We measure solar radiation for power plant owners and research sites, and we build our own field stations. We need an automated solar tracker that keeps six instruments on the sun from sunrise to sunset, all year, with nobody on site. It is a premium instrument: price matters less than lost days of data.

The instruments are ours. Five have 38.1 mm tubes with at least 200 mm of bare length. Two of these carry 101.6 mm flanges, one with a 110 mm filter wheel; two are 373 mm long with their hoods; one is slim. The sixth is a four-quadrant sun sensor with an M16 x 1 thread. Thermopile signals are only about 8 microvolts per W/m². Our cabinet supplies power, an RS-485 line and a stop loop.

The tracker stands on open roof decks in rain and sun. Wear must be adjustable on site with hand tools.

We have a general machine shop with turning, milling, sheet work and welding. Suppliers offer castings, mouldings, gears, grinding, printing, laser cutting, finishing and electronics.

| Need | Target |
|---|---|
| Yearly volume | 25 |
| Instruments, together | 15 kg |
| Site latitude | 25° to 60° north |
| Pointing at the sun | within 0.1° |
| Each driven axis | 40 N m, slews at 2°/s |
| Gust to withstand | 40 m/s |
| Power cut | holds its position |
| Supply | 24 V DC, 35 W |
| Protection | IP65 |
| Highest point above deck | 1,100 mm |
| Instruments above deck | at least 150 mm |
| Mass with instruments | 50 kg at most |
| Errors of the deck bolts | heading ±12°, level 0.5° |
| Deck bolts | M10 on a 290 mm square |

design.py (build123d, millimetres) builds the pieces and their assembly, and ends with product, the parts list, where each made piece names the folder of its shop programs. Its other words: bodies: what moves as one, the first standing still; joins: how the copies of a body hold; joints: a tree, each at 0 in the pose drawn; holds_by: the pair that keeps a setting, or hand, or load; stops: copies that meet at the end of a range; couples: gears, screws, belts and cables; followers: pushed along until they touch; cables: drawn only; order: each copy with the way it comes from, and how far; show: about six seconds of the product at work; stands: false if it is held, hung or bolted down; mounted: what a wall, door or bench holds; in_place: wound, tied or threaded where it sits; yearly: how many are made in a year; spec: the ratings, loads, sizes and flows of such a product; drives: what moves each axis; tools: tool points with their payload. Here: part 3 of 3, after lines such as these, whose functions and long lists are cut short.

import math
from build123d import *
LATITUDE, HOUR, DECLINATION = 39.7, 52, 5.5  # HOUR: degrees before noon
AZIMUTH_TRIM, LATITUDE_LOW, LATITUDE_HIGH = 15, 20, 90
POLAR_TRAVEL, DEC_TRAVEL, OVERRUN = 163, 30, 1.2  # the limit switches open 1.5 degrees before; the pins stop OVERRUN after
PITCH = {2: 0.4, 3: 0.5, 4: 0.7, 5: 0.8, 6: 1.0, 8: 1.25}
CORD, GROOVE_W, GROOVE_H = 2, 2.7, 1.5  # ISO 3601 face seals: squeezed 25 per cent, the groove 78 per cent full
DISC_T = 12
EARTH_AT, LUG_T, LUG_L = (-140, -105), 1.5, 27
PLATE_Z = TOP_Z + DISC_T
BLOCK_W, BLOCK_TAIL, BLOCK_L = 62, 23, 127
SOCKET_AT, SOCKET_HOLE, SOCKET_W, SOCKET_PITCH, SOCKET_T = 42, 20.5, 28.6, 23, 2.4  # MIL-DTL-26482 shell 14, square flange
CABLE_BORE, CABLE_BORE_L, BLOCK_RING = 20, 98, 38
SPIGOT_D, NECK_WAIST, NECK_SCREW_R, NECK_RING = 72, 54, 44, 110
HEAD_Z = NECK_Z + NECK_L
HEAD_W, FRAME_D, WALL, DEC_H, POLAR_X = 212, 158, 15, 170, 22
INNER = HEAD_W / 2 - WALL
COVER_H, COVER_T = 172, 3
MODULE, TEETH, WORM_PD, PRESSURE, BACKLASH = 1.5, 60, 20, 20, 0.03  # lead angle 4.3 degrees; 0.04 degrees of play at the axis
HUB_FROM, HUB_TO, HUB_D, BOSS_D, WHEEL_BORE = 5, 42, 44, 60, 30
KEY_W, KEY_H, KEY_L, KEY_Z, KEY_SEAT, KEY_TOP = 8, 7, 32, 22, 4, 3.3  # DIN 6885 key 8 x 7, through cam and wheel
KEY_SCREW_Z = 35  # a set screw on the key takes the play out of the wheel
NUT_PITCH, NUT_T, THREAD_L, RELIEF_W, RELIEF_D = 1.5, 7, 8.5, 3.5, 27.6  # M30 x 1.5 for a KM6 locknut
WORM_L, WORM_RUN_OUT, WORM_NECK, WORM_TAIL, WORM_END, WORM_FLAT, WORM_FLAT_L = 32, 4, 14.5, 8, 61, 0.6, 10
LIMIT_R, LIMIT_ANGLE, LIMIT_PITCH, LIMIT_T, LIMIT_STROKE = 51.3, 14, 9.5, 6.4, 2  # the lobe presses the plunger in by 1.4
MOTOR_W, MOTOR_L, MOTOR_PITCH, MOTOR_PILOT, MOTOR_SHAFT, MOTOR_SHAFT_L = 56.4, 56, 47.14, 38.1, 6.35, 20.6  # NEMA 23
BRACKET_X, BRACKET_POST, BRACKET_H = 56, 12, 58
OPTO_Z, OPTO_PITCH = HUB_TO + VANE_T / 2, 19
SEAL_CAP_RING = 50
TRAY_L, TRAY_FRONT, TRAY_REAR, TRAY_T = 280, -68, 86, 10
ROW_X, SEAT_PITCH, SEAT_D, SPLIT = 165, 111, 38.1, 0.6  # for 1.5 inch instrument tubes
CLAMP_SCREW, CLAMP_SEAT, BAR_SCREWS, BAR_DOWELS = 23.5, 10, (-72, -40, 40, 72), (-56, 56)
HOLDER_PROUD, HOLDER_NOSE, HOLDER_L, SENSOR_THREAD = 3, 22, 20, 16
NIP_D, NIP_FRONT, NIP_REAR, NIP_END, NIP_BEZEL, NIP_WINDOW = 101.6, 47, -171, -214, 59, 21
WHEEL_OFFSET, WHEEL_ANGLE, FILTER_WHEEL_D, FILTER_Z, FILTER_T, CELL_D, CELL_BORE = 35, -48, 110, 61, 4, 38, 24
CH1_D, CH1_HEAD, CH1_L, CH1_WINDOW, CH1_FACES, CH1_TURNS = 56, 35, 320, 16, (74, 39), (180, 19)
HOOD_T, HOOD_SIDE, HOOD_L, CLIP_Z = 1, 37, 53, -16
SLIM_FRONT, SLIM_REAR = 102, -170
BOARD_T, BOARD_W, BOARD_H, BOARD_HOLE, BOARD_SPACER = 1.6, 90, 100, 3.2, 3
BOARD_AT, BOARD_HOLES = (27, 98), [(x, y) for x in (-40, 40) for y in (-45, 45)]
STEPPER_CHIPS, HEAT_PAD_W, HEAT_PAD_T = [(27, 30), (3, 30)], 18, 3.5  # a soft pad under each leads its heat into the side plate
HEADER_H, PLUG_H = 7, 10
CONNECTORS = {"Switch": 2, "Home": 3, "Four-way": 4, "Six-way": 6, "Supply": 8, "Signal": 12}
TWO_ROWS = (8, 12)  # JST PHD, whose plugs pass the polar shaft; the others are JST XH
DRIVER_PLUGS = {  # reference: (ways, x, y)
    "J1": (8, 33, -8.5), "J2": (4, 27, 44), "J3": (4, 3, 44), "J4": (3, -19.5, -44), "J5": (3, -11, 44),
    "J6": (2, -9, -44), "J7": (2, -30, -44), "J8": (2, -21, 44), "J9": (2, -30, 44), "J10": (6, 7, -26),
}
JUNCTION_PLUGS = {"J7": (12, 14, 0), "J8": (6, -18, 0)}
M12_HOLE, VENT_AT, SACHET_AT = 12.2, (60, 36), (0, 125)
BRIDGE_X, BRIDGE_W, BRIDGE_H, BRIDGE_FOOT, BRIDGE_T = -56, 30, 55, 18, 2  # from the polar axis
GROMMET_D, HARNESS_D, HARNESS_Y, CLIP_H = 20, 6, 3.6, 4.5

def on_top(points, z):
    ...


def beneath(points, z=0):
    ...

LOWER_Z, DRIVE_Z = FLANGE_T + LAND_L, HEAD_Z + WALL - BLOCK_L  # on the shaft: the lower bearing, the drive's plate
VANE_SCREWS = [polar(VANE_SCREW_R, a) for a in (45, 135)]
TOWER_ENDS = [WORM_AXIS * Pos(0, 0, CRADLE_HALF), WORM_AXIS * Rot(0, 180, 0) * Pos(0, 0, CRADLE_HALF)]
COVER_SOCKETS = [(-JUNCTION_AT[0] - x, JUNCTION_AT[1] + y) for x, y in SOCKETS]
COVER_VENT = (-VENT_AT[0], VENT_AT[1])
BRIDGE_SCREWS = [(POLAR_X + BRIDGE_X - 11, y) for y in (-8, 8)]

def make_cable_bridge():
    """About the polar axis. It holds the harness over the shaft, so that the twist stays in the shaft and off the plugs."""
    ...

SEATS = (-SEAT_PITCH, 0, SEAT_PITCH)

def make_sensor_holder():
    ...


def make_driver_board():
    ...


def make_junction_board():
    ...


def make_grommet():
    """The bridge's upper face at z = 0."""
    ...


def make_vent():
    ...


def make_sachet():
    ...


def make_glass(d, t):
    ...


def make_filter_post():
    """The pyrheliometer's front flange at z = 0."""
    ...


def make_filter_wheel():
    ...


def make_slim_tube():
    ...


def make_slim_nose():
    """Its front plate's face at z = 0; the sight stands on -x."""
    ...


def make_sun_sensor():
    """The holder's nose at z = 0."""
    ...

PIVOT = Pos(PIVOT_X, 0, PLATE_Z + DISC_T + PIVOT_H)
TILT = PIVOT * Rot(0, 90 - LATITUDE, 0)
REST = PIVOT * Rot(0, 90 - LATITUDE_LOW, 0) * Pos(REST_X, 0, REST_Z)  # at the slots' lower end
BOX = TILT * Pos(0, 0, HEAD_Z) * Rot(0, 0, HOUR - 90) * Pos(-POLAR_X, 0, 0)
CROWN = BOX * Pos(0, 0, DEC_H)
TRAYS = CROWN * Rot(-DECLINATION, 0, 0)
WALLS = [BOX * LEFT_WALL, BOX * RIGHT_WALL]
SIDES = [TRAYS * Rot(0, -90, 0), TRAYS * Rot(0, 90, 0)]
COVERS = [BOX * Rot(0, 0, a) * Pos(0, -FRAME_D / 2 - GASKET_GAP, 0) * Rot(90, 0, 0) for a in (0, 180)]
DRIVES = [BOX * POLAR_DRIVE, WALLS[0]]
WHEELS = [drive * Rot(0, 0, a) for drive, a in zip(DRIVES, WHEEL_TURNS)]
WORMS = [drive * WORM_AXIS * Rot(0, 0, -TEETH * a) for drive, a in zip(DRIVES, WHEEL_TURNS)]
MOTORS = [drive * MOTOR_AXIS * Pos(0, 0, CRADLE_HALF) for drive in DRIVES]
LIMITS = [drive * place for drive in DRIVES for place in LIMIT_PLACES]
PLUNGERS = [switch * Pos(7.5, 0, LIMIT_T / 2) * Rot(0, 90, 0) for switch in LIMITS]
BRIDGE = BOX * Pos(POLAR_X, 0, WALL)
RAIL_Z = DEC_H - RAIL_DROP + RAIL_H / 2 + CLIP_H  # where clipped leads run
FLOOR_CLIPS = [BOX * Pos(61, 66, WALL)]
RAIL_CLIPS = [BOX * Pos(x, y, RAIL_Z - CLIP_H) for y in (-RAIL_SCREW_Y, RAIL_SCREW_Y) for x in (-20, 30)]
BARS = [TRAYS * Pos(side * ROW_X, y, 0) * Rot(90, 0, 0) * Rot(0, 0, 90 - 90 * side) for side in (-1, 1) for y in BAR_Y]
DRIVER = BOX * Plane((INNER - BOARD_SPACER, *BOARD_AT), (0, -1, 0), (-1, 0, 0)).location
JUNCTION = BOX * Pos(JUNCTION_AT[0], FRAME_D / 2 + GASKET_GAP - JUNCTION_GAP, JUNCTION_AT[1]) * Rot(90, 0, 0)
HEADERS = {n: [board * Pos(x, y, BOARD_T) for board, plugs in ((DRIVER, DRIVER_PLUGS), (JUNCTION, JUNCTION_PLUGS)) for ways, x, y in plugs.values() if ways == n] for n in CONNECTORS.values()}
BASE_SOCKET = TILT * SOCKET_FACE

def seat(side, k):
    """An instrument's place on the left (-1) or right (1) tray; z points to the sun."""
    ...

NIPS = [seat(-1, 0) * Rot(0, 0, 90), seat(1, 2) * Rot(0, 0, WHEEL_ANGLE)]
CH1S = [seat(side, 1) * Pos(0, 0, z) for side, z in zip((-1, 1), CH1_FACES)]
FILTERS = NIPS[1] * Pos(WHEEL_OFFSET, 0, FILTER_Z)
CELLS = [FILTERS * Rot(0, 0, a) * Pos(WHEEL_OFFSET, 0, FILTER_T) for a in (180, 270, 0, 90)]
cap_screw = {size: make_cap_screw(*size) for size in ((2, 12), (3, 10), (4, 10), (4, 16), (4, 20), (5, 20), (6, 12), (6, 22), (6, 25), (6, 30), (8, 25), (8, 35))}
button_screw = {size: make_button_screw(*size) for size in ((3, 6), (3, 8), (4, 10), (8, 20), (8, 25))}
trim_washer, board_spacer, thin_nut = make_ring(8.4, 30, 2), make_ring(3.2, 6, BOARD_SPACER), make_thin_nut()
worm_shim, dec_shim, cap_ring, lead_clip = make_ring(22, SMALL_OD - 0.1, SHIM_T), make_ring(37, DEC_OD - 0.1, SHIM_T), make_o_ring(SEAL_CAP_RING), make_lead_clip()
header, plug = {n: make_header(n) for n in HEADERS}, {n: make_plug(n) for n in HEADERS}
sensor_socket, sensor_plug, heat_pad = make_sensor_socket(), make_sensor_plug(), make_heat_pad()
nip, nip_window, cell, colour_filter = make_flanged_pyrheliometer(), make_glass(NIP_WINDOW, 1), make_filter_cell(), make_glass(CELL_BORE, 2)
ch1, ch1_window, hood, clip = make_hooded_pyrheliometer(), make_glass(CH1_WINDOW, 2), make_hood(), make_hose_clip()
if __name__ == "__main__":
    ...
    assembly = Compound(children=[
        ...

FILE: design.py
        *[b * Pos(CLAMP_SEAT, y + dy) * Rot(0, 90, 0) * cap_screw[4, 20] for b in BARS for y in SEATS for dy in (-CLAMP_SCREW, CLAMP_SCREW)],  # Clamp screw
        # instruments
        *[n * nip for n in NIPS],  # Flanged pyrheliometer
        *[n * Pos(0, 0, NIP_BEZEL - 5) * nip_window for n in NIPS],  # Quartz window
        NIPS[0] * Pos(WHEEL_OFFSET, 0, NIP_FRONT) * button_screw[3, 6],  # Blanking screw-1
        NIPS[1] * Pos(WHEEL_OFFSET, 0, NIP_FRONT) * make_filter_post(),  # Filter post-1
        FILTERS * make_filter_wheel(),  # Filter wheel-1
        *[c * cell for c in CELLS],  # Filter cell
        *[c * Pos(0, 0, -FILTER_T) * colour_filter for c in CELLS[1:]],  # Filter glass
        *[c * Rot(0, 0, a) * ch1 for c, a in zip(CH1S, CH1_TURNS)],  # Hooded pyrheliometer
        *[c * Pos(0, 0, -4) * ch1_window for c in CH1S],  # Hooded window
        *[c * hood for c in CH1S],  # Hood
        *[c * Pos(0, 0, CLIP_Z) * clip for c in CH1S],  # Hood clip
        seat(-1, 2) * make_slim_tube(),  # Slim radiometer-1
        seat(-1, 2) * Pos(0, 0, SLIM_FRONT) * Rot(0, 0, 8) * make_slim_nose(),  # Slim nose-1
        seat(-1, 2) * Pos(0, 0, SLIM_FRONT + 13) * make_glass(9, 1),  # Slim window-1
        seat(1, 0) * make_sensor_holder(),  # Sensor holder-1
        seat(1, 0) * Pos(0, 0, HOLDER_L) * make_sun_sensor(),  # Sun sensor-1
        # electrics
        BRIDGE * make_cable_bridge(),  # Cable bridge-1
        *[BOX * p * button_screw[4, 10] for p in on_top(BRIDGE_SCREWS, WALL + BRIDGE_T)],  # Bridge screw
        BRIDGE * Pos(0, 0, BRIDGE_H) * make_grommet(),  # Grommet-1
        *[p * lead_clip for p in FLOOR_CLIPS + RAIL_CLIPS],  # Lead clip
        DRIVER * make_driver_board(),  # Driver board-1
        *[DRIVER * p * board_spacer for p in beneath(BOARD_HOLES)],  # Board spacer
        *[DRIVER * p * heat_pad for p in on_top(STEPPER_CHIPS, -BOARD_SPACER)],  # Heat pad
        *[DRIVER * p * cap_screw[3, 10] for p in on_top(BOARD_HOLES, BOARD_T)],  # Board screw
        JUNCTION * make_junction_board(),  # Junction board-1
        *[h * header[2] for h in HEADERS[2]],  # Switch header
        *[h * plug[2] for h in HEADERS[2]],  # Switch plug
        *[h * header[3] for h in HEADERS[3]],  # Home header
        *[h * plug[3] for h in HEADERS[3]],  # Home plug
        *[h * header[4] for h in HEADERS[4]],  # Four-way header
        *[h * plug[4] for h in HEADERS[4]],  # Four-way plug
        *[h * header[6] for h in HEADERS[6]],  # Six-way header
        *[h * plug[6] for h in HEADERS[6]],  # Six-way plug
        *[h * header[8] for h in HEADERS[8]],  # Supply header
        *[h * plug[8] for h in HEADERS[8]],  # Supply plug
        *[h * header[12] for h in HEADERS[12]],  # Signal header
        *[h * plug[12] for h in HEADERS[12]],  # Signal plug
        *[COVERS[1] * Pos(p) * sensor_socket for p in COVER_SOCKETS],  # Sensor socket
        *[COVERS[1] * Pos(*p, COVER_T) * thin_nut for p in COVER_SOCKETS],  # Socket nut
        *[COVERS[1] * Pos(p) * sensor_plug for p in COVER_SOCKETS],  # Sensor plug
        COVERS[1] * Pos(*COVER_VENT, COVER_T) * make_vent(),  # Vent-1
        COVERS[1] * Pos(*COVER_VENT, -3) * thin_nut,  # Vent nut-1
        COVERS[1] * Pos(SACHET_AT) * make_sachet(),  # Drying sachet-1
    ])


# ================================================================ the product
UP, DOWN, X, Y, MINUS_X, MINUS_Y = (0, 0, 1), (0, 0, -1), (1, 0, 0), (0, 1, 0), (-1, 0, 0), (0, -1, 0)
WORLD = Location()
BEND_Z = WALL + BRIDGE_H + 1.5 + 3 * HARNESS_D


def at(frame, *point):
    return [round(v, 3) for v in (frame * Pos(*point)).position]


def way(frame, direction):
    return [round(v, 6) for v in (frame * Pos(direction)).position - frame.position]


def some(name, first, last=None):
    return [f"{name}-{k}" for k in range(first, (last or first) + 1)]


def share(name, count, k):
    """The k-th set of count copies."""
    return some(name, k * count + 1, (k + 1) * count)


def put(copies, frame=None, direction=UP, travel=30):
    step = {"put": [copies] if isinstance(copies, str) else copies}
    return step if frame is None else {**step, "from": way(frame, direction), "travel": travel}


def group(name, steps, frame, direction, travel):
    return [{"group": name, "steps": steps}, put("@" + name, frame, direction, travel)]


def made(folder, material="aluminium 6061-T6", finish="aluminium", **more):
    return {"folder": folder, "material": material, "finish": finish, **more}


def bought(name, material, finish, grams, **more):
    return {"bought": name, "material": material, "finish": finish, "grams": grams, **more}


def standard(name):
    return {"bought": name, "finish": "stainless steel", "material": "stainless steel 304"}


def thread(male, d, pitch, start, end):
    return {"male": male, "d": d, "pitch": pitch, "from": list(start), "to": list(end)}


def cable(d, corners, finish="black rubber", radius=None):
    """Straight runs between (body, point) corners, joined by bends of 3.5 diameters."""
    points = [Vector(p) for _, p in corners]
    runs = [(b - a).normalized() for a, b in zip(points, points[1:])]
    through = [(corners[0][0], points[0], runs[0])]
    for (body, _), point, before, after in zip(corners[1:], points[1:], runs, runs[1:]):
        turn = math.radians(before.get_angle(after))
        r = radius or 3.5 * d
        if turn > 0.8:
            through.append((body, point - before * r * math.tan(turn / 2), before))
            through.append((body, point + (after - before).normalized() * r * (1 / math.cos(turn / 2) - 1), (before + after).normalized()))
            through.append((body, point + after * r * math.tan(turn / 2), after))
        elif turn > 0.01:
            through += [(body, point - before * r * math.tan(turn / 2), before), (body, point + after * r * math.tan(turn / 2), after)]
        else:
            through.append((body, point, after))
    through.append((corners[-1][0], points[-1], runs[-1]))
    return {"d": d, "finish": finish, "through": [[body, [round(v, 2) for v in p], [round(v, 4) for v in u]] for body, p, u in through]}


def in_head(*points):
    return [("head", at(BOX, *p)) for p in points]


def on_trays(*points):
    return [("trays", at(TRAYS, *p)) for p in points]

def into(reference, straight, board=DRIVER, plugs=DRIVER_PLUGS):
    """The last run of a lead, into its plug on a board."""
    return [("head", at(board, *plugs[reference][1:], BOARD_T + PLUG_H + z)) for z in (straight, 0)]


def to_socket(k, straight):
    return [("head", at(COVERS[1], *COVER_SOCKETS[k], 42 + z)) for z in (straight, 0)]


def up_the_shaft(side):
    """From the base socket, through the grommet, to the bend above it."""
    y = side * HARNESS_Y
    return [*[("block", at(TILT, x, y, z)) for x, z in ((10 - BLOCK_W / 2, SOCKET_AT), (0, SOCKET_AT), (0, BLOCK_L))], *in_head((POLAR_X, y, 55), (POLAR_X, y, BEND_Z))]


def out_of(frame, point, direction, straight):
    """The first run of a lead, out of a motor or a switch."""
    return [("head", at(frame, *(Vector(point) + Vector(direction) * run))) for run in (0, straight)]


def from_motor(k, straight):
    return out_of(MOTORS[k], (0, MOTOR_W / 2 + 4, 7 - MOTOR_L), Y, straight)


def from_limit(k, straight):
    return out_of(LIMITS[k], (-2.5, 0, LIMIT_T / 2), MINUS_X, straight)


def from_home(k, straight):
    return out_of(DRIVES[k], (BRACKET_X - 2, -3.5, OPTO_Z), MINUS_Y, straight)


def along_rail(*points):
    return in_head(*[(x, y, RAIL_Z) for x, y in points])


def drive_steps(k):
    """Fitting one drive to its plate, once the wheel is on its shaft."""
    d, n, ends = DRIVES[k], k + 1, [DRIVES[k] * end for end in TOWER_ENDS]
    bearings = [[f"Worm bearing inner-{2 * k + j}", f"Worm bearing outer-{2 * k + j}"] for j in (1, 2)]
    return [
        *group(f"worm unit {n}", [
            put(f"Worm cradle-{n}"), put(share("Cradle washer", 4, k), d, UP, 45),
            *group(f"worm {n}", [put(f"Worm-{n}"), put(bearings[0], ends[0], UP, 30), put(bearings[1], ends[1], UP, 12)], ends[0], UP, 100),
            put(f"Worm shim-{2 * k + 2}", ends[1]), put(f"Bearing plate-{n}", ends[1]), put(share("Retainer screw", 4, 2 * k + 1), ends[1]), put(f"Worm shim-{2 * k + 1}", ends[0]),
            put(share("Mesh screw", 2, k), d, MINUS_X, 15),
        ], d, MINUS_X, 60),  # slid in until both mesh screws meet their dowels
        put(share("Cradle screw", 4, k), d, UP, 60), put(f"Vane-{n}", d, UP, 20 + 220 * k), put(share("Vane screw", 2, k), d),
        put(f"Motor plate-{n}", ends[0]), put(share("Retainer screw", 4, 2 * k), ends[0]),
        put([f"Stator-{n}", f"Rotor-{n}"], ends[0], DOWN, 30), put(share("Motor washer", 4, k), ends[0], DOWN, 55), put(share("Motor screw", 4, k), ends[0], DOWN, 60),
        put(f"Motor pulley-{n}", ends[0]), put(f"Motor set screw-{n}", MOTORS[k], Y, 12),
        *group(f"worm pulley {n}", [put(f"Worm pulley-{n}"), put(f"Worm set screw-{n}", WORMS[k], Y, 19)], ends[0], UP, 30),  # tightened with the screw turned upward
        {"put": [f"Belt-{n}"], "in_place": "wound"},  # endless, slipped over the pulleys with the motor slid in
        *group(f"switches {n}", [
            put(f"Switch bracket-{n}"), *[put([f"Limit switch-{2 * k + j}", f"Limit plunger-{2 * k + j}"], d, UP, 55) for j in (1, 2)], put(share("Limit screw", 4, k), d, UP, 55),
            put(f"Home switch-{n}", d, MINUS_X), put(share("Home screw", 2, k), d, MINUS_X),
        ], d, X, 35),
        put(share("Bracket screw", 2, k), d, UP, 70),
    ]


def bearing_steps(k):
    """The bearing passes the seal's track freely, and is pressed onto its own seat through the wall."""
    w, n = WALLS[k], k + 1
    return [
        put([f"Shaft bearing inner-{n}", f"Shaft bearing outer-{n}"], w, DOWN, 50), put([f"Shaft shim-{n}", f"Seal cap ring-{n}"], w, DOWN, 40),
        *group(f"seal cap {n}", [put(f"Seal cap-{n}"), put(f"Shaft seal-{n}", w, DOWN, 10)], w, DOWN, 40), put(share("Seal cap screw", 4, k), w, DOWN),
    ]


def clamp_steps(k, place):
    """Both clamps of one instrument, each screwed down as it goes on. place: 0 to 2 along the bar."""
    return [step for bar in (2 * k, 2 * k + 1) for step in (
        put((f"End clamp-{2 * bar + 2}", f"Middle clamp-{bar + 1}", f"End clamp-{2 * bar + 1}")[place], SIDES[k]), put(share("Clamp screw", 2, 3 * bar + place), SIDES[k]))]


def tray_steps(k, first):
    """The adapter is drawn up its taper first. The tray is loaded on the bench with its seats upward, one instrument at a time, and then put on the adapter's spigot.
    With its four screws snug, one aiming screw is eased and the other driven until the sights of both trays agree; then all six are tightened."""
    s, n = SIDES[k], k + 1
    return [
        put(f"Hub key-{n}", s, Y, 15),
        *group(f"adapter {n}", [put(f"Adapter-{n}"), put(f"Tray key-{n}", s, UP, 10)], s, UP, 30),
        put(f"End washer-{n}", s), put(f"End screw-{n}", s),
        *group(f"tray {n}", [
            put(f"Tray plate-{n}"), put(share("Aiming pin", 2, k), s, DOWN), put(share("Bar dowel", 4, k), s), put(share("Clamp bar", 2, k), s), put(share("Bar screw", 8, k), s, DOWN),
            *first, *clamp_steps(k, 0), *hooded_steps(k), *clamp_steps(k, 1),
            put([f"Flanged pyrheliometer-{n}", f"Quartz window-{n}"], s, UP, 70), *clamp_steps(k, 2),
        ], s, UP, 40),
        put(share("Tray washer", 4, k), s, UP, 70), put(share("Tray screw", 4, k), s, UP, 70), put(share("Aiming screw", 2, k), s, Y, 50),
    ]


def hooded_steps(k):
    n = k + 1
    return group(f"hooded {n}", [
        put(f"Hooded pyrheliometer-{n}"), put(f"Hooded window-{n}", CH1S[k]), put(f"Hood-{n}", CH1S[k], UP, 45), put(f"Hood clip-{n}", CH1S[k], UP, 95),
    ], SIDES[k], UP, 70)


STEPPER, NIP, CH1 = "NEMA 23 hybrid stepper motor 1.8 deg 1.5 A 3.6 ohm 1.16 N m", "normal-incidence pyrheliometer, 5.7 deg", "first-class pyrheliometer with rain screen, 5 deg"
SLIM, FILTER_SET, LEVEL = "collimated silicon photodiode radiometer", "four-place filter wheel with ball detent", "circular bubble level, flanged, 37 mm"
TAPER, BASE_CONNECTOR = "tapered roller bearing 32007 X, 35 x 62 x 18", "bayonet connector MIL-DTL-26482 14-19, 7.5 A, sealed: flange socket with gasket, plug with boot"
SENSOR_CONNECTOR = "M12 connector 5 poles IP67, A-coded, male board-mount socket and female plug"
MICROSWITCH = "sealed subminiature microswitch with sprung plunger for a sliding cam, normally closed, 30 V 2 A, with leads"
WORM_BEARING = "angular-contact ball bearing 7200 B 2RS, 10 x 30 x 9, 40 deg"
WORM_WHEEL = "throated worm wheel, module 1.5, 60 teeth, CuSn12, for a single-start worm of 20 mm; sold finished with bore 30 H7, keyway and tapped holes"
DRIVER_HEADERS = {"Switch": 4, "Home": 2, "Four-way": 2, "Six-way": 1, "Supply": 1}
STAINLESS_BAR, STAINLESS_SHEET, SHEET = "stainless steel 303", "stainless steel 304", "aluminium 5052-H32"
BLACK, DARK_GLASS, STEEL = "black plastic", "#0b0d14 plastic", "stainless steel"

product = {
    "name": "Equatorial sun tracker with radiometers",
    "yearly": 25,
    "pieces": {
        **{name: made(name.lower().replace(" ", "_")) for name in (
            "Sole plate", "Base flange", "Pedestal tube", "Top flange", "Azimuth plate", "Cheek", "Tilt block", "Rest bar", "Neck", "Bottom plate", "Side plate", "Tie rail",
            "Level pad", "Worm cradle", "Motor plate", "Bearing plate", "Polar cam", "Declination cam", "Switch bracket", "Seal cap", "Adapter", "Tray plate", "Clamp bar",
            "Middle clamp", "End clamp", "Sensor holder")},
        **{name: made(name.lower().replace(" ", "_"), SHEET) for name in ("Cap", "Front cover", "Rear cover")},
        "Polar shaft": made("polar_shaft", STAINLESS_BAR, STEEL, threads=[thread(True, WHEEL_BORE, NUT_PITCH, (0, 0, DRIVE_Z + HUB_TO + THREAD_L), (0, 0, DRIVE_Z + HUB_TO))]),
        "Declination shaft": made("declination_shaft", STAINLESS_BAR, STEEL, threads=[thread(True, WHEEL_BORE, NUT_PITCH, (0, 0, HUB_TO + THREAD_L - INNER), (0, 0, HUB_TO - INNER))]),
        "Wheel spacer": made("wheel_spacer", STAINLESS_BAR, STEEL),
        "End washer": made("end_washer", STAINLESS_BAR, STEEL),
        "Vane": made("vane", STAINLESS_SHEET, STEEL),
        "Cable bridge": made("cable_bridge", STAINLESS_SHEET, STEEL),
        "Worm": made("worm", "case-hardening steel 16MnCr5", "steel"),
        "Cover gasket": made("cover_gasket", "rubber EPDM", "grey rubber"),
        "Driver board": made("driver_board", "FR4", "green plastic"),
        "Junction board": made("junction_board", "FR4", "green plastic"),
        **{name: standard(size) for name, size in {
            "Anchor screw": "ISO4762 M6x25", "Levelling screw": "ISO4762 M8x35", "Level screw": "ISO7380 M3x8", "Centre pin": "ISO2338 10x16",
            "Trim screw": "ISO4762 M8x25", "Heading screw": "ISO4762 M6x30", "Cheek dowel": "ISO2338 5x16", "Cheek screw": "ISO4762 M5x20",
            "Latitude screw": "ISO7380 M8x25", "Shaft screw": "ISO10642 M6x20", "Neck screw": "ISO4762 M5x20", "Frame dowel": "ISO2338 5x16",
            "Frame screw": "ISO4762 M5x20", "Cap screw": "ISO7380 M3x8", "Pad screw": "ISO7380 M3x6", "Cover screw": "ISO10642 M4x12",
            "Wheel set screw": "ISO4026 M5x12", "Vane screw": "ISO7380 M3x6", "Cradle screw": "ISO4762 M5x20", "Retainer screw": "ISO10642 M3x10",
            "Motor washer": "ISO7089 M4", "Motor screw": "ISO4762 M4x10", "Motor set screw": "ISO4026 M3x5", "Worm set screw": "ISO4026 M4x16",
            "Limit screw": "ISO4762 M2x12", "Bracket screw": "ISO4762 M4x16", "Home screw": "ISO7380 M3x8", "Seal cap screw": "ISO10642 M4x12",
            "End screw": "ISO7380 M8x20", "Tray screw": "ISO4762 M6x22", "Bar screw": "ISO4762 M4x16", "Clamp screw": "ISO4762 M4x20", "Board screw": "ISO4762 M3x10",
            "Socket screw": "ISO7380 M3x8", "Bridge screw": "ISO7380 M4x10", "Guide dowel": "ISO2338 5x16", "Mesh screw": "ISO4026 M4x12", "Cradle washer": "ISO7089 M5",
            "Bar dowel": "ISO2338 5x16", "Earth screw": "ISO4762 M6x12", "Earth washer": "ISO7089 M6", "Blanking screw": "ISO7380 M3x6",
            "Aiming pin": "ISO2338 8x20", "Aiming screw": "ISO4026 M5x12", "Rest screw": "ISO4026 M8x20",
        }.items()},
        **{name: {"bought": f"ORING {bore}x{CORD}", "material": "rubber EPDM"} for name, bore in (("Block ring", BLOCK_RING), ("Neck ring", NECK_RING), ("Seal cap ring", SEAL_CAP_RING))},
        "Worm wheel": bought(WORM_WHEEL, "phosphor bronze", "bronze", 790, threads=[
            thread(False, 5, PITCH[5], (0, -BOSS_D / 2, KEY_SCREW_Z), (0, -WHEEL_BORE / 2 - KEY_TOP, KEY_SCREW_Z)), *[thread(False, 3, PITCH[3], (*p, HUB_TO), (*p, HUB_TO - 6)) for p in VANE_SCREWS]]),
        "Seam strip": bought("polyurethane sealant for outdoor seams, from the cartridge", "rubber", "#b9a67e rubber", 11),
        "Cap seam": bought("polyurethane sealant, a thin bead along the cap", "rubber", "#b9a67e rubber", 0.3),
        "Foot seam": bought("polyurethane sealant, a thin bead round the tube", "rubber", "#b9a67e rubber", 0.6),
        "Heat pad": bought("soft thermal gap pad 18 x 18 x 3.5, 3 W/mK, adhesive on one side", "silicone", "grey rubber", 3),
        "Earth lug": bought("tinned earth cable lug, 16 mm2, for M6", "copper", "tin", 6),
        "Stop pin": bought("hardened dowel pin ISO 8734, 8 m6 x 16", "bearing steel 100Cr6", "steel", 6),
        "Worm shim": bought("shim ring DIN 988, 22 x 30 x 0.5", "spring steel", "steel", 1),
        "Shaft shim": bought("shim ring DIN 988, 37 x 47 x 0.5", "spring steel", "steel", 2.6),
        "Wheel shim": bought("shim ring DIN 988, 35 x 45 x 1", "spring steel", "steel", 4.9),
        **{name: bought("wide washer ISO 7093, 6.4 x 18 x 1.6", STAINLESS_SHEET, STEEL, 2.8) for name in ("Anchor washer", "Tray washer")},
        "Latitude washer": bought("wide washer ISO 7093, 8.4 x 24 x 2", STAINLESS_SHEET, STEEL, 6.2),
        "Trim washer": bought("fender washer 8.4 x 30 x 2", STAINLESS_SHEET, STEEL, 10),
        "Board spacer": bought("round spacer 3.2 x 6 x 3", "brass C360", "nickel", 0.5),
        "Wheel key": bought("parallel key DIN 6885 A 8 x 7 x 32", "steel C45", "steel", 13),
        "Hub key": bought("parallel key DIN 6885 AB 6 x 6 x 16", STAINLESS_SHEET, STEEL, 4.4),
        "Tray key": bought("flat key DIN 6885-3 B 10 x 6 x 22", STAINLESS_SHEET, STEEL, 10),
        "Locknut": bought("locknut KM6, M30 x 1.5", "steel C45", "steel", 43, threads=[thread(False, WHEEL_BORE, NUT_PITCH, (0, 0, 0), (0, 0, NUT_T))]),
        **{name: bought("panel nut M12 x 1", "brass C360", "nickel", 2, threads=[thread(False, 12, 1, (0, 0, 0), (0, 0, 3))]) for name in ("Socket nut", "Vent nut")},
        "Polar cone": bought(TAPER, "bearing steel 100Cr6", "steel", 140),
        "Polar cup": bought(TAPER, "bearing steel 100Cr6", "steel", 85),
        **{f"Worm bearing {ring}": bought(WORM_BEARING, "bearing steel 100Cr6", "steel", grams) for ring, grams in (("inner", 11), ("outer", 21))},
        **{f"Shaft bearing {ring}": {"bought": "BEARING 6005"} for ring in ("inner", "outer")},
        "Polar seal": bought("radial shaft seal DIN 3760 A 42 x 62 x 7, FKM", "rubber FKM", "black rubber", 20),
        "Shaft seal": bought("radial shaft seal DIN 3760 A 24 x 37 x 7, FKM", "rubber FKM", "black rubber", 7),
        "Stator": bought(STEPPER, "electrical steel M400-50A", "black paint", 520),
        "Rotor": bought(STEPPER, "steel C45", "steel", 180),
        "Motor pulley": bought("timing pulley HTD 3M, 15 teeth, for 9 mm, bore 6.35", "aluminium 6061-T6", "aluminium", 6, threads=[thread(False, 3, PITCH[3], (0, 8.5, 13), (0, MOTOR_SHAFT / 2, 13))]),
        "Worm pulley": bought("timing pulley HTD 3M, 48 teeth, for 9 mm, plain, bore 8", "aluminium 6061-T6", "aluminium", 39, threads=[thread(False, 4, PITCH[4], (0, 21, 5), (0, WORM_TAIL / 2, 5))]),
        "Belt": bought("timing belt HTD 216-3M-9", "rubber CR", "black rubber", 5),
        "Limit switch": bought(MICROSWITCH, "PBT-GF30", BLACK, 3),
        "Limit plunger": bought(MICROSWITCH, "PBT-GF30", "red plastic", 0.1),
        "Home switch": bought("slotted optical switch, 5 mm slot, LED 1.25 V 20 mA, with lead", "PBT-GF30", BLACK, 3),
        **{f"{name} {part}": bought(f"JST {'PHD' if ways in TWO_ROWS else 'XH'} connector {ways} ways 3 A, header and plug", "PA6", "white plastic", round(0.15 * ways, 2))
           for name, ways in CONNECTORS.items() for part in ("header", "plug")},
        "Sensor socket": bought(SENSOR_CONNECTOR, "brass C360", "nickel", 12, threads=[thread(True, 12, 1, (0, 0, 14), (0, 0, 0))]),
        "Sensor plug": bought(SENSOR_CONNECTOR, "PA6-GF30", BLACK, 14, threads=[thread(False, 12, 1, (0, 0, 8), (0, 0, 14))]),
        "Base socket": bought(BASE_CONNECTOR, "aluminium 6061-T6", "nickel", 20),
        "Base plug": bought(BASE_CONNECTOR, "aluminium 6061-T6", "black paint", 35),
        "Grommet": bought("split strain-relief grommet for two 6 mm cables, 20 mm hole", "rubber EPDM", "black rubber", 2),
        "Lead clip": bought("self-adhesive cable clip 6 mm", "PA6", "white plastic", 0.4),
        "Vent": bought("membrane breather vent M12 x 1, IP67", "PA6", BLACK, 3, threads=[thread(True, 12, 1, (0, 0, 0), (0, 0, -8))]),
        "Drying sachet": bought("self-adhesive silica gel sachet 5 g", "card", "white plastic", 6),
        "Bubble level": bought(LEVEL, "brass C360", "chrome", 50),
        "Level vial": bought(LEVEL, "acrylic", "#dfe3d2 plastic", 2),
        "Flanged pyrheliometer": bought(NIP, "brass C360", "chrome", 2300, threads=[thread(False, 3, PITCH[3], (WHEEL_OFFSET, 0, NIP_FRONT), (WHEEL_OFFSET, 0, NIP_FRONT - 3))]),
        "Quartz window": bought(NIP, "glass", DARK_GLASS, 1),
        "Filter post": bought(FILTER_SET, STAINLESS_BAR, STEEL, 14, threads=[thread(True, 3, PITCH[3], (0, 0, 0), (0, 0, -3))]),
        "Filter wheel": bought(FILTER_SET, "aluminium 6061-T6", "white paint", 80),
        "Filter cell": bought(FILTER_SET, "aluminium 6061-T6", "#9a9194 paint", 7),
        "Filter glass": bought(FILTER_SET, "glass", "clear", 2),
        "Hooded pyrheliometer": bought(CH1, "aluminium 6061-T6", "#e6e6e4 paint", 700),
        "Hooded window": bought(CH1, "glass", DARK_GLASS, 1),
        "Hood": bought(CH1, "aluminium 6061-T6", "#66666a paint", 30),
        "Hood clip": bought("worm-drive hose clip 50 to 70, 9 wide", STAINLESS_SHEET, STEEL, 16),
        "Slim radiometer": bought(SLIM, "aluminium 6061-T6", "#383c46 paint", 380),
        "Slim nose": bought(SLIM, "aluminium 6061-T6", "aluminium", 20),
        "Slim window": bought(SLIM, "glass", DARK_GLASS, 0.2),
        "Sun sensor": bought("four-quadrant photodiode sun sensor, M16 x 1", "aluminium 6061-T6", "#26242c paint", 20, threads=[thread(True, SENSOR_THREAD, 1, (0, 0, 0), (0, 0, -14))]),
    },
    "bodies": {
        "pedestal": ["Sole plate-1", "Base flange-1", "Pedestal tube-1", "Top flange-1"],
        "bracket": ["Azimuth plate-1", "Heading screw-1", *some("Cheek", 1, 2), *some("Cheek dowel", 1, 2), *some("Cheek screw", 1, 6),
                    "Rest bar-1", "Rest screw-1", *some("Latitude washer", 5, 6), *some("Latitude screw", 5, 6)],
        "block": [
            "Tilt block-1", *some("Latitude washer", 1, 4), *some("Latitude screw", 1, 4), "Base socket-1", *some("Socket screw", 1, 4), "Base plug-1",
            "Block ring-1", "Polar shaft-1", *some("Shaft screw", 1, 4),
            *some("Polar cone", 1, 2), "Wheel shim-1", "Wheel spacer-1", "Polar cam-1", "Worm wheel-1", "Wheel key-1", "Wheel set screw-1", "Locknut-1", "Stop pin-1", "Vane-1", *some("Vane screw", 1, 2)],
        "head": [copy for name, count in {
            "Neck": 1, "Polar cup": 2, "Polar seal": 1, "Bottom plate": 1, "Neck screw": 6, "Side plate": 2, "Frame dowel": 4, "Frame screw": 10, "Tie rail": 2, "Cap": 1,
            "Cap screw": 6, "Level pad": 1, "Pad screw": 2, "Cover gasket": 2, "Seam strip": 2, "Cap seam": 2, "Front cover": 1, "Rear cover": 1, "Cover screw": 24, "Worm cradle": 2,
            "Cradle screw": 8, "Worm bearing outer": 4, "Motor plate": 2, "Bearing plate": 2, "Retainer screw": 16, "Stator": 2, "Motor washer": 8, "Motor screw": 8, "Belt": 2,
            "Limit switch": 4, "Limit screw": 8, "Switch bracket": 2, "Bracket screw": 4, "Home switch": 2, "Home screw": 4, "Shaft bearing outer": 2, "Seal cap": 2,
            "Shaft seal": 2, "Seal cap screw": 8, "Driver board": 1, "Board spacer": 4, "Board screw": 4, "Junction board": 1, "Sensor socket": 6, "Socket nut": 6,
            "Sensor plug": 6, "Vent": 1, "Vent nut": 1, "Drying sachet": 1, "Neck ring": 1, "Seal cap ring": 2, "Worm shim": 4, "Shaft shim": 2,
            "Cable bridge": 1, "Bridge screw": 2, "Grommet": 1, "Lead clip": 5, "Guide dowel": 4, "Mesh screw": 4, "Cradle washer": 8, "Heat pad": 2,
            **{f"{name} {part}": len(HEADERS[ways]) for name, ways in CONNECTORS.items() for part in ("header", "plug")},
        }.items() for copy in some(name, 1, count)],
        "trays": ["Declination cam-1", "Worm wheel-2", "Wheel key-2", "Wheel set screw-2", "Locknut-2", *some("Stop pin", 2, 3), "Vane-2", *some("Vane screw", 3, 4), *[copy for name, count in {
            "Declination shaft": 1, "Shaft bearing inner": 2, "Hub key": 2, "Adapter": 2, "End washer": 2, "End screw": 2, "Tray key": 2, "Tray plate": 2,
            "Tray washer": 8, "Tray screw": 8, "Aiming pin": 4, "Aiming screw": 4, "Clamp bar": 4,
            "Bar dowel": 8, "Bar screw": 16, "Middle clamp": 4, "End clamp": 8, "Clamp screw": 24, "Flanged pyrheliometer": 2, "Quartz window": 2, "Blanking screw": 1, "Filter post": 1, "Hooded pyrheliometer": 2,
            "Hooded window": 2, "Hood": 2, "Hood clip": 2, "Slim radiometer": 1, "Slim nose": 1, "Slim window": 1, "Sensor holder": 1, "Sun sensor": 1,
        }.items() for copy in some(name, 1, count)]],
        **{f"{axis} worm": [f"Worm-{k + 1}", *share("Worm bearing inner", 2, k), f"Worm pulley-{k + 1}", f"Worm set screw-{k + 1}"] for k, axis in enumerate(("polar", "declination"))},
        **{f"{axis} rotor": [f"Rotor-{k + 1}", f"Motor pulley-{k + 1}", f"Motor set screw-{k + 1}"] for k, axis in enumerate(("polar", "declination"))},
        **{f"plunger {k}": [f"Limit plunger-{k}"] for k in range(1, 5)},
        "filters": ["Filter wheel-1", *some("Filter cell", 1, 4), *some("Filter glass", 1, 3)],
    },
    # Locknuts, end screws, set screws and all screws inside the head take medium threadlocker; the frame's joints and screws take flange sealant;
    # worms and roller bearings are greased. None of these is drawn
    "joins": [
        # TIG fillets of 4 mm: from below, between the tube's end and the base flange's bore, and outside under the top flange.
        # The joint round the foot is masked for anodising, and then sealed.
        ["Pedestal tube-1", "Base flange-1", "weld"], ["Pedestal tube-1", "Top flange-1", "weld"],
        *[["Foot seam-1", piece, "glue"] for piece in ("Pedestal tube-1", "Base flange-1")],
        ["Centre pin-1", "Top flange-1", "press"],
        *[[dowel, "Azimuth plate-1", "press"] for dowel in some("Cheek dowel", 1, 2)],
        *[[dowel, "Bottom plate-1", "press"] for dowel in (*some("Frame dowel", 1, 4), *some("Guide dowel", 1, 2))],
        *[[dowel, "Side plate-1", "press"] for dowel in some("Guide dowel", 3, 4)],
        *[[dowel, f"Tray plate-{k + 1}", "press"] for k in range(2) for dowel in share("Bar dowel", 4, k) + share("Aiming pin", 2, k)],
        *[[ring, "Neck-1", "press"] for ring in (*some("Polar cup", 1, 2), "Polar seal-1")],
        ["Stop pin-1", "Polar cam-1", "press"], ["Stop pin-2", "Declination cam-1", "press"], ["Stop pin-3", "Declination cam-1", "press"],
        *[[f"Worm bearing inner-{k}", f"Worm-{(k + 1) // 2}", "press"] for k in range(1, 5)],
        *[[f"Shaft bearing inner-{k}", "Declination shaft-1", "press"] for k in (1, 2)],
        *[[f"Shaft seal-{k}", f"Seal cap-{k}", "press"] for k in (1, 2)],
        *[[f"Tray key-{k}", f"Adapter-{k}", "press"] for k in (1, 2)],
        *[[f"Adapter-{k}", "Declination shaft-1", "press"] for k in (1, 2)],  # drawn up the taper by the end screw
        *[[f"Hood clip-{k}", f"Hood-{k}", "clamp"] for k in (1, 2)],
        *[[instrument, clamp, "clamp"] for instrument, clamps in {
            "Slim radiometer-1": ("End clamp-2", "End clamp-4"), "Hooded pyrheliometer-1": ("Middle clamp-1", "Middle clamp-2"), "Flanged pyrheliometer-1": ("End clamp-1", "End clamp-3"),
            "Flanged pyrheliometer-2": ("End clamp-5", "End clamp-7"), "Hooded pyrheliometer-2": ("Middle clamp-3", "Middle clamp-4"), "Sensor holder-1": ("End clamp-6",),
        }.items() for clamp in clamps],
        *[[piece, "Cap-1", "glue"] for piece in ("Side plate-1", "Side plate-2", "Level pad-1")],  # screwed, and bedded in silicone that isn't drawn
        *[[f"Seam strip-{k}", piece, "glue"] for k, cover in enumerate(("Front cover-1", "Rear cover-1"), 1) for piece in ("Cap-1", cover, "Side plate-1", "Side plate-2")],
        *[[f"Cap seam-{k}", piece, "glue"] for k in (1, 2) for piece in ("Cap-1", f"Side plate-{k}")],
        *[[pad, "Side plate-2", "glue"] for pad in some("Heat pad", 1, 2)],
        *[[f"Filter cell-{k}", "Filter wheel-1", "press"] for k in range(1, 5)],
        *[[f"Filter glass-{k}", f"Filter cell-{k + 1}", "glue"] for k in range(1, 4)],
        ["Drying sachet-1", "Rear cover-1", "glue"],
        *[[f"Lead clip-{k}", base, "glue"] for k, base in enumerate(["Bottom plate-1"] + ["Tie rail-1"] * 2 + ["Tie rail-2"] * 2, 1)],
        ["Grommet-1", "Cable bridge-1", "snap"],
        *[[header, "Driver board-1", "solder"] for name, count in DRIVER_HEADERS.items() for header in some(f"{name} header", 1, count)],
        *[[header, "Junction board-1", "solder"] for header in ("Six-way header-2", "Signal header-1", *some("Sensor socket", 1, 6))],
    ],
    # Azimuth and latitude are set by hand and clamped by their M8 screws, tightened to 15 N m.
    # The head has its whole swing at latitudes from 20 degrees up, and follows the longest day up to 65; under the midnight sun it swings back round midnight.
    "joints": [
        {"name": "azimuth", "type": "hinge", "on": "pedestal", "moves": "bracket", "at": [0, 0, PLATE_Z], "axis": [0, 0, 1],
         "range": [-AZIMUTH_TRIM, AZIMUTH_TRIM], "holds_by": ["Azimuth plate-1", "Top flange-1"]},
        {"name": "latitude", "type": "hinge", "on": "bracket", "moves": "block", "at": at(PIVOT, 0, 0, 0), "axis": [0, -1, 0],
         "range": [round(LATITUDE_LOW - LATITUDE, 1), round(LATITUDE_HIGH - LATITUDE, 1)], "holds_by": ["Cheek-1", "Tilt block-1"]},
        {"name": "polar", "type": "hinge", "on": "block", "moves": "head", "at": at(TILT, 0, 0, HEAD_Z), "axis": way(TILT, UP), "range": [-POLAR_TRAVEL - HOUR, POLAR_TRAVEL - HOUR]},
        {"name": "declination", "type": "hinge", "on": "head", "moves": "trays", "at": at(CROWN, 0, 0, 0), "axis": way(BOX, MINUS_X), "range": [-DEC_TRAVEL - DECLINATION, DEC_TRAVEL - DECLINATION]},
        *[{"name": f"{axis} {part}", "type": "hinge", "on": "head", "moves": f"{axis} {part}", "at": at(frames[k], 0, 0, 0), "axis": way(frames[k], UP)}
          for k, axis in enumerate(("polar", "declination")) for part, frames in (("worm", WORMS), ("rotor", MOTORS))],
        *[{"name": f"limit {k}", "type": "slide", "on": "head", "moves": f"plunger {k}", "at": at(p, 0, 0, 0), "axis": way(p, UP), "range": [-LIMIT_STROKE, 0]} for k, p in enumerate(PLUNGERS, 1)],
        {"name": "filter", "type": "hinge", "on": "trays", "moves": "filters", "at": at(FILTERS, 0, 0, 0), "axis": way(FILTERS, UP), "holds_by": ["Filter wheel-1", "Filter post-1"]},  # turned by hand; its ball detent isn't drawn
    ],
    "stops": [
        *[{"joint": "azimuth", "at": end, "between": ["Azimuth plate-1", "Trim screw-1"]} for end in (-AZIMUTH_TRIM, AZIMUTH_TRIM)],
        {"joint": "latitude", "at": round(LATITUDE_LOW - LATITUDE, 1), "between": ["Rest screw-1", "Tilt block-1"]},
        {"joint": "latitude", "at": round(LATITUDE_HIGH - LATITUDE, 1), "between": ["Latitude screw-2", "Cheek-1"]},
    ],
    "couples": [
        couple for k, axis in enumerate(("polar", "declination")) for couple in (
            {"follows": f"{axis} worm", "drive": axis, "ratio": TEETH, "between": [f"Worm-{k + 1}", f"Worm wheel-{k + 1}"]},
            {"follows": f"{axis} rotor", "drive": f"{axis} worm", "between": [f"Motor pulley-{k + 1}", f"Worm pulley-{k + 1}"], "belt": f"Belt-{k + 1}"})
    ],
    "followers": [{"joint": f"limit {k}", "between": [f"Limit plunger-{k}", f"{cam} cam-1"], "toward": 1} for k, cam in enumerate(("Polar", "Polar", "Declination", "Declination"), 1)],
    # At 1.4 A a motor gives 0.6 N m running and 0.85 N m pulling out, through 192 : 1 at 35 per cent; the worms lock themselves, so there is no brake.
    # Each worm is run in with its wheel; the mesh screws then set 0.03 of backlash at the tightest place, and take up wear later.
    "drives": [{"joint": axis, "by": [f"Stator-{k + 1}", f"Rotor-{k + 1}"], "rated": 40, "peak": 56, "speed": 2} for k, axis in enumerate(("polar", "declination"))],
    "tools": [{"on": f"Tray plate-{k + 1}", "at": at(SIDES[k], 0, 0, ROW_X), "payload_kg": 7.5} for k in range(2)],
    # Rails: 24 V 1.5 A from the site's cabinet by the deck cable, base connector and supply cable to J1, fused at 3 A; 5 V 0.5 A from the converter U3;
    # 24 V for the motors through the relay K1. The cabinet's stop button (J1.5, J1.6) feeds K1's coil, which the controller U1 can't reach: it cuts both drives.
    # Polar motor: driver U5, J2. Declination motor: driver U6, J3. U1 steps only one at a time, with 1.4 A a phase; at rest each has a quarter of that. nFAULT goes to U1.
    # Home switches: J4 polar, J5 declination, to U1.
    # Limit switches: J6, J7 polar, J8, J9 declination, normally closed and in series; an open one disables both drivers. To back off, U1 bridges them with Q1.
    # Sun sensor: its socket on the junction board, link cable, J10, four analogue inputs of U1. RS-485: J1.3, J1.4, surge diodes, U2.
    # Earth: the site's conductor goes to the lug on the sole plate, and on through bare seats and screws to the base socket's shell;
    # a core of the supply cable bonds the head to that shell, past the bearings, by J1.7, J1.8 and a screw of the driver board. The screens end on the M12 shells.
    # The two cables in the polar shaft are loose PTFE cores in braided sleeves, with 200 mm in which to twist. They come finished and tested with
    # base socket and plugs: the larger plug, 14 x 5, passes the block's corner, the shaft and the bridge beside the other cable, both in and out.
    # Radiometers: a lead each to the junction board, then screened pairs in the signal cable to the base connector.
    # The leads behind the head hang in free loops; the deck cable and the earth conductor are cut off where they leave the sole plate
    "cables": [
        cable(14, [("block", at(BASE_SOCKET, 0, 0, 38)), ("block", at(BASE_SOCKET, 0, 0, 59)),
                   *[("pedestal", [x, 0, z]) for x, z in ((-190, 441), (-226, 412), (-228, 362), (-192, 240), (-189, 150), (-204, 7), (-330, 7))]], "#2c2c2e rubber", 43),
        cable(HARNESS_D, [*up_the_shaft(-1), *into("J1", 12)], "grey rubber", 3 * HARNESS_D),
        cable(HARNESS_D, [*up_the_shaft(1), *in_head((-66, -8, BEND_Z), (-66, 22, 56)), *into("J7", 24, JUNCTION, JUNCTION_PLUGS)], "blue rubber", 3 * HARNESS_D),
        cable(3.5, [*into("J8", 18, JUNCTION, JUNCTION_PLUGS)[::-1], *in_head((-50, 40, 82), (-20, 20, 82), (10, 40, 82), (34, 24, 82)), *into("J10", 16)], "blue rubber"),
        cable(4, [*from_motor(0, 17), *into("J2", 18)], radius=13),
        cable(4, [*from_motor(1, 13), *into("J3", 16)]),
        cable(3, [*from_home(0, 22), *into("J4", 14)], "grey rubber"),
        cable(3, [*from_home(1, 20), *in_head((-46, 50, 200)), *along_rail((-42, 55.7), (45, 55.7), (50, 38)), *into("J5", 22)], "grey rubber"),
        cable(2, [*from_limit(0, 10), *in_head((52, 62, 36), (64, 36, 40)), *into("J6", 12)], "red rubber"),
        cable(2, [*from_limit(1, 20), *in_head((42, 75, 31), (52, 66, WALL + CLIP_H), (72, 66, WALL + CLIP_H), (68, 57, 36)), *into("J7", 8.4)], "red rubber"),
        cable(2, [*from_limit(3, 10), *in_head((-76, -42, 220), (-76, -57, 195)), *along_rail((-70, -57), (44, -57)), *in_head((68, -30, 190), (68, 42, 190)), *into("J8", 8.4)], "red rubber"),
        cable(2, [*from_limit(2, 10), *in_head((-76, 42, 220), (-76, 58.6, 195)), *along_rail((-70, 58.6), (50, 58.6), (60, 44)), *in_head((62, 44, 150)), *into("J9", 14)], "red rubber"),
        cable(7, [("pedestal", [EARTH_AT[0] + x, EARTH_AT[1], z]) for x, z in ((-LUG_L, DISC_T + 4.2), (-45, DISC_T + 4.2), (-75, 3.5), (-110, 3.5))], "green rubber"),
        cable(5.5, [*on_trays((-ROW_X, TRAY_FRONT - NIP_END, -SEAT_PITCH), (-ROW_X, 205, -SEAT_PITCH), (-135, 222, -150)), *in_head((-70, 215, -5)), *to_socket(3, 45)], radius=25),
        cable(5, [*on_trays((-ROW_X, TRAY_FRONT - CH1_FACES[0] + CH1_L, 0), (-ROW_X, 225, 0), (-110, 235, 25)), *in_head((-50, 215, 140)), *to_socket(1, 55)], radius=25),
        cable(5, [*on_trays((-ROW_X, TRAY_FRONT - SLIM_REAR, SEAT_PITCH), (-ROW_X, 160, SEAT_PITCH), (-95, 190, 90)), *in_head((-75, 190, 150)), *to_socket(0, 40)], radius=25),
        cable(5, [*on_trays((ROW_X, TRAY_FRONT - NIP_END, SEAT_PITCH), (ROW_X, 200, SEAT_PITCH), (100, 215, 75)), *in_head((0, 200, 170)), *to_socket(2, 40)], radius=25),
        cable(5, [*on_trays((ROW_X, TRAY_FRONT - CH1_FACES[1] + CH1_L, 0), (ROW_X, 255, 0), (105, 265, 15)), *in_head((20, 230, 120)), *to_socket(4, 65)], radius=25),
        cable(3, [*on_trays((ROW_X, TRAY_FRONT - HOLDER_L + 32, -SEAT_PITCH), (ROW_X, 0, -SEAT_PITCH), (ROW_X + 8, 60, -97), (ROW_X + 8, 150, -97), (110, 170, -108)), *in_head((40, 180, 75)), *to_socket(5, 35)], radius=20),
    ],
    "order": [
        put("Sole plate-1"),
        *group("pedestal", [put("Base flange-1"), put("Pedestal tube-1", WORLD), put("Top flange-1", WORLD)], WORLD, UP, 30),
        {"put": ["Foot seam-1"], "in_place": "poured"},
        put(some("Anchor washer", 1, 6), WORLD), put(some("Anchor screw", 1, 6), WORLD), put(some("Levelling screw", 1, 3), WORLD),
        put(["Bubble level-1", "Level vial-1"], WORLD), put(some("Level screw", 1, 3), WORLD), put("Centre pin-1", WORLD),
        put("Earth lug-1", WORLD), put("Earth washer-1", WORLD), put("Earth screw-1", WORLD),
        *group("bracket", [  # the cheeks are screwed to the block first, so the fork takes its width from it
            put("Tilt block-1"),
            *[step for k, side in enumerate((MINUS_Y, Y)) for step in (
                put(f"Cheek-{k + 1}", WORLD, side), put(share("Latitude washer", 2, k), WORLD, side), put(share("Latitude screw", 2, k), WORLD, side))],
            *group("rest bar", [put("Rest bar-1"), put("Rest screw-1", REST, X, 25)], WORLD, X, 40),
            *[put(f"Latitude {part}-{k}", WORLD, side) for k, side in ((5, MINUS_Y), (6, Y)) for part in ("washer", "screw")],
            *group("azimuth plate", [put("Azimuth plate-1"), put(some("Cheek dowel", 1, 2), WORLD)], WORLD, DOWN, 30), put(some("Cheek screw", 1, 6), WORLD, DOWN),
        ], WORLD, UP, 30),
        put(some("Trim washer", 1, 3), WORLD), put(some("Trim screw", 1, 3), WORLD), put("Heading screw-1", WORLD),
        put("Base socket-1", BASE_SOCKET, UP, 90), put(some("Socket screw", 1, 4), BASE_SOCKET, UP, 90),  # with its harness; the shaft is slid over the plugs
        put("Block ring-1", TILT), put("Polar shaft-1", TILT), put(some("Shaft screw", 1, 4), TILT, UP, 150),

        *group("neck", [
            put("Neck-1"), put(["Polar cone-1", "Polar cup-1"], TILT, DOWN), put("Polar seal-1", TILT, DOWN, 10), put(["Polar cone-2", "Polar cup-2"], TILT),
            *group("floor", [put("Bottom plate-1"), put("Neck ring-1", TILT, DOWN)], TILT, UP, 30),
            put(some("Neck screw", 1, 6), TILT), put(some("Frame dowel", 1, 2), BOX, MINUS_X), put(some("Frame dowel", 3, 4), BOX, X), put(some("Guide dowel", 1, 2), BOX), put("Lead clip-1", BOX),
        ], TILT, UP, 135),
        # The shim is picked after a dry build under preload, with a depth gauge on the wheel's boss and on the worm.
        put("Wheel shim-1", TILT, UP, 55), put("Wheel spacer-1", TILT, UP, 55), put("Wheel key-1", WHEELS[0], MINUS_Y, 15),
        *group("polar cam", [put("Polar cam-1"), put("Stop pin-1", TILT, DOWN)], TILT, UP, 55), put("Worm wheel-1", TILT, UP, 55),
        put("Locknut-1", TILT, UP, 15), put("Wheel set screw-1", WHEELS[0], MINUS_Y, 15),
        *drive_steps(0),
        *group("bridge", [put("Cable bridge-1"), put("Grommet-1", BOX, UP, 10)], BOX, UP, 80), put(some("Bridge screw", 1, 2), BOX, UP, 70),
        *group("left wall", [
            put("Side plate-1"), put(some("Guide dowel", 3, 4), WALLS[0]),
            *group("shaft", [
                put("Declination shaft-1"), put("Wheel key-2", WHEELS[1], MINUS_Y, 15),
                *group("declination cam", [put("Declination cam-1"), put(some("Stop pin", 2, 3), WALLS[0], DOWN)], WALLS[0], UP, 230),
                put("Worm wheel-2", WALLS[0], UP, 230), put("Locknut-2", WALLS[0], UP, 190), put("Wheel set screw-2", WHEELS[1], MINUS_Y, 15),
            ], WALLS[0], UP, 50),
            *bearing_steps(0),
            *drive_steps(1),
        ], BOX, MINUS_X, 240),
        put(some("Frame screw", 1, 3), BOX, MINUS_X), put(some("Tie rail", 1, 2), BOX, X, 190), put(some("Frame screw", 4, 5), BOX, MINUS_X),
        *group("right wall", [
            put("Side plate-2"), put(some("Board spacer", 1, 4), DRIVER), put(some("Heat pad", 1, 2), DRIVER),
            *group("driver board", [put("Driver board-1"), put([copy for name, count in DRIVER_HEADERS.items() for copy in some(f"{name} header", 1, count)], DRIVER, UP, 10)], DRIVER, UP, 20),
            put(some("Board screw", 1, 4), DRIVER),
        ], BOX, X, 60),
        put(some("Frame screw", 6, 10), BOX, X), *bearing_steps(1), put(some("Lead clip", 2, 5), BOX),
        {"put": [copy for name, count in DRIVER_HEADERS.items() for copy in some(f"{name} plug", 1, count)], "path": [way(BOX, (-18, 0, 0)), way(BOX, (0, 110, 0))]},
        *group("cap", [put("Cap-1"), put("Level pad-1", BOX), put(some("Pad screw", 1, 2), BOX, DOWN)], BOX, UP, 100),
        *[step for k in range(2) for step in (put(share("Cap screw", 3, k), COVERS[k]), put(f"Cover gasket-{k + 1}", COVERS[k]))],
        *group("rear cover", [
            put("Rear cover-1"),
            *group("junction board", [
                put("Junction board-1"), put(["Six-way header-2", "Signal header-1"], JUNCTION, UP, 10), put(some("Sensor socket", 1, 6), JUNCTION, DOWN, 10),
            ], COVERS[1], DOWN, 20),
            put(some("Socket nut", 1, 6), COVERS[1]), put("Vent-1", COVERS[1]), put("Vent nut-1", COVERS[1], DOWN), put("Drying sachet-1", COVERS[1], DOWN),
            put(["Six-way plug-2", "Signal plug-1"], JUNCTION, UP, 10),
        ], COVERS[1], UP, 40),
        put(some("Cover screw", 13, 24), COVERS[1]), put("Front cover-1", COVERS[0]), put(some("Cover screw", 1, 12), COVERS[0]),
        *[{"put": some(bead, 1, 2), "in_place": "poured"} for bead in ("Seam strip", "Cap seam")],
        *tray_steps(0, [put(["Slim radiometer-1", "Slim nose-1", "Slim window-1"], SIDES[0], UP, 70)]),
        *tray_steps(1, group("sun sensor", [put("Sensor holder-1"), put("Sun sensor-1", seat(1, 0), UP, 40)], SIDES[1], UP, 70)),
        put(["Filter post-1", "Filter wheel-1", *some("Filter cell", 1, 4), *some("Filter glass", 1, 3)], FILTERS), put("Blanking screw-1", NIPS[0]),
        put(some("Sensor plug", 1, 6), COVERS[1]), put("Base plug-1", BASE_SOCKET),
    ],
    "show": [
        {"move": {"polar": 90 - HOUR, "declination": 23.5 - DECLINATION}, "seconds": 1},
        {"move": {"polar": -90 - HOUR}, "seconds": 3, "steady": True},
        {"move": {"polar": -HOUR, "declination": -23.5 - DECLINATION, "filter": 90}, "seconds": 1.5},
        {"move": {"polar": 0, "declination": 0}, "seconds": 1},
    ],
    "stands": False,
    "mounted": ["Sole plate-1"],
    "spec": {
        "grams": 36000, "volts": 24, "watts": 35, "ip": 65,
        # The drives' rated torque, each tray's payload, and a gust of 40 m/s on the head.
        "loads": [
            *[{"joint": axis, "newton_metres": 40} for axis in ("polar", "declination")],
            *[{"on": tray, "newtons": 75, "way": list(DOWN)} for tray in some("Tray plate", 1, 2)],
            {"on": "Front cover-1", "newtons": 120, "way": way(BOX, Y)},
        ],
    },
}
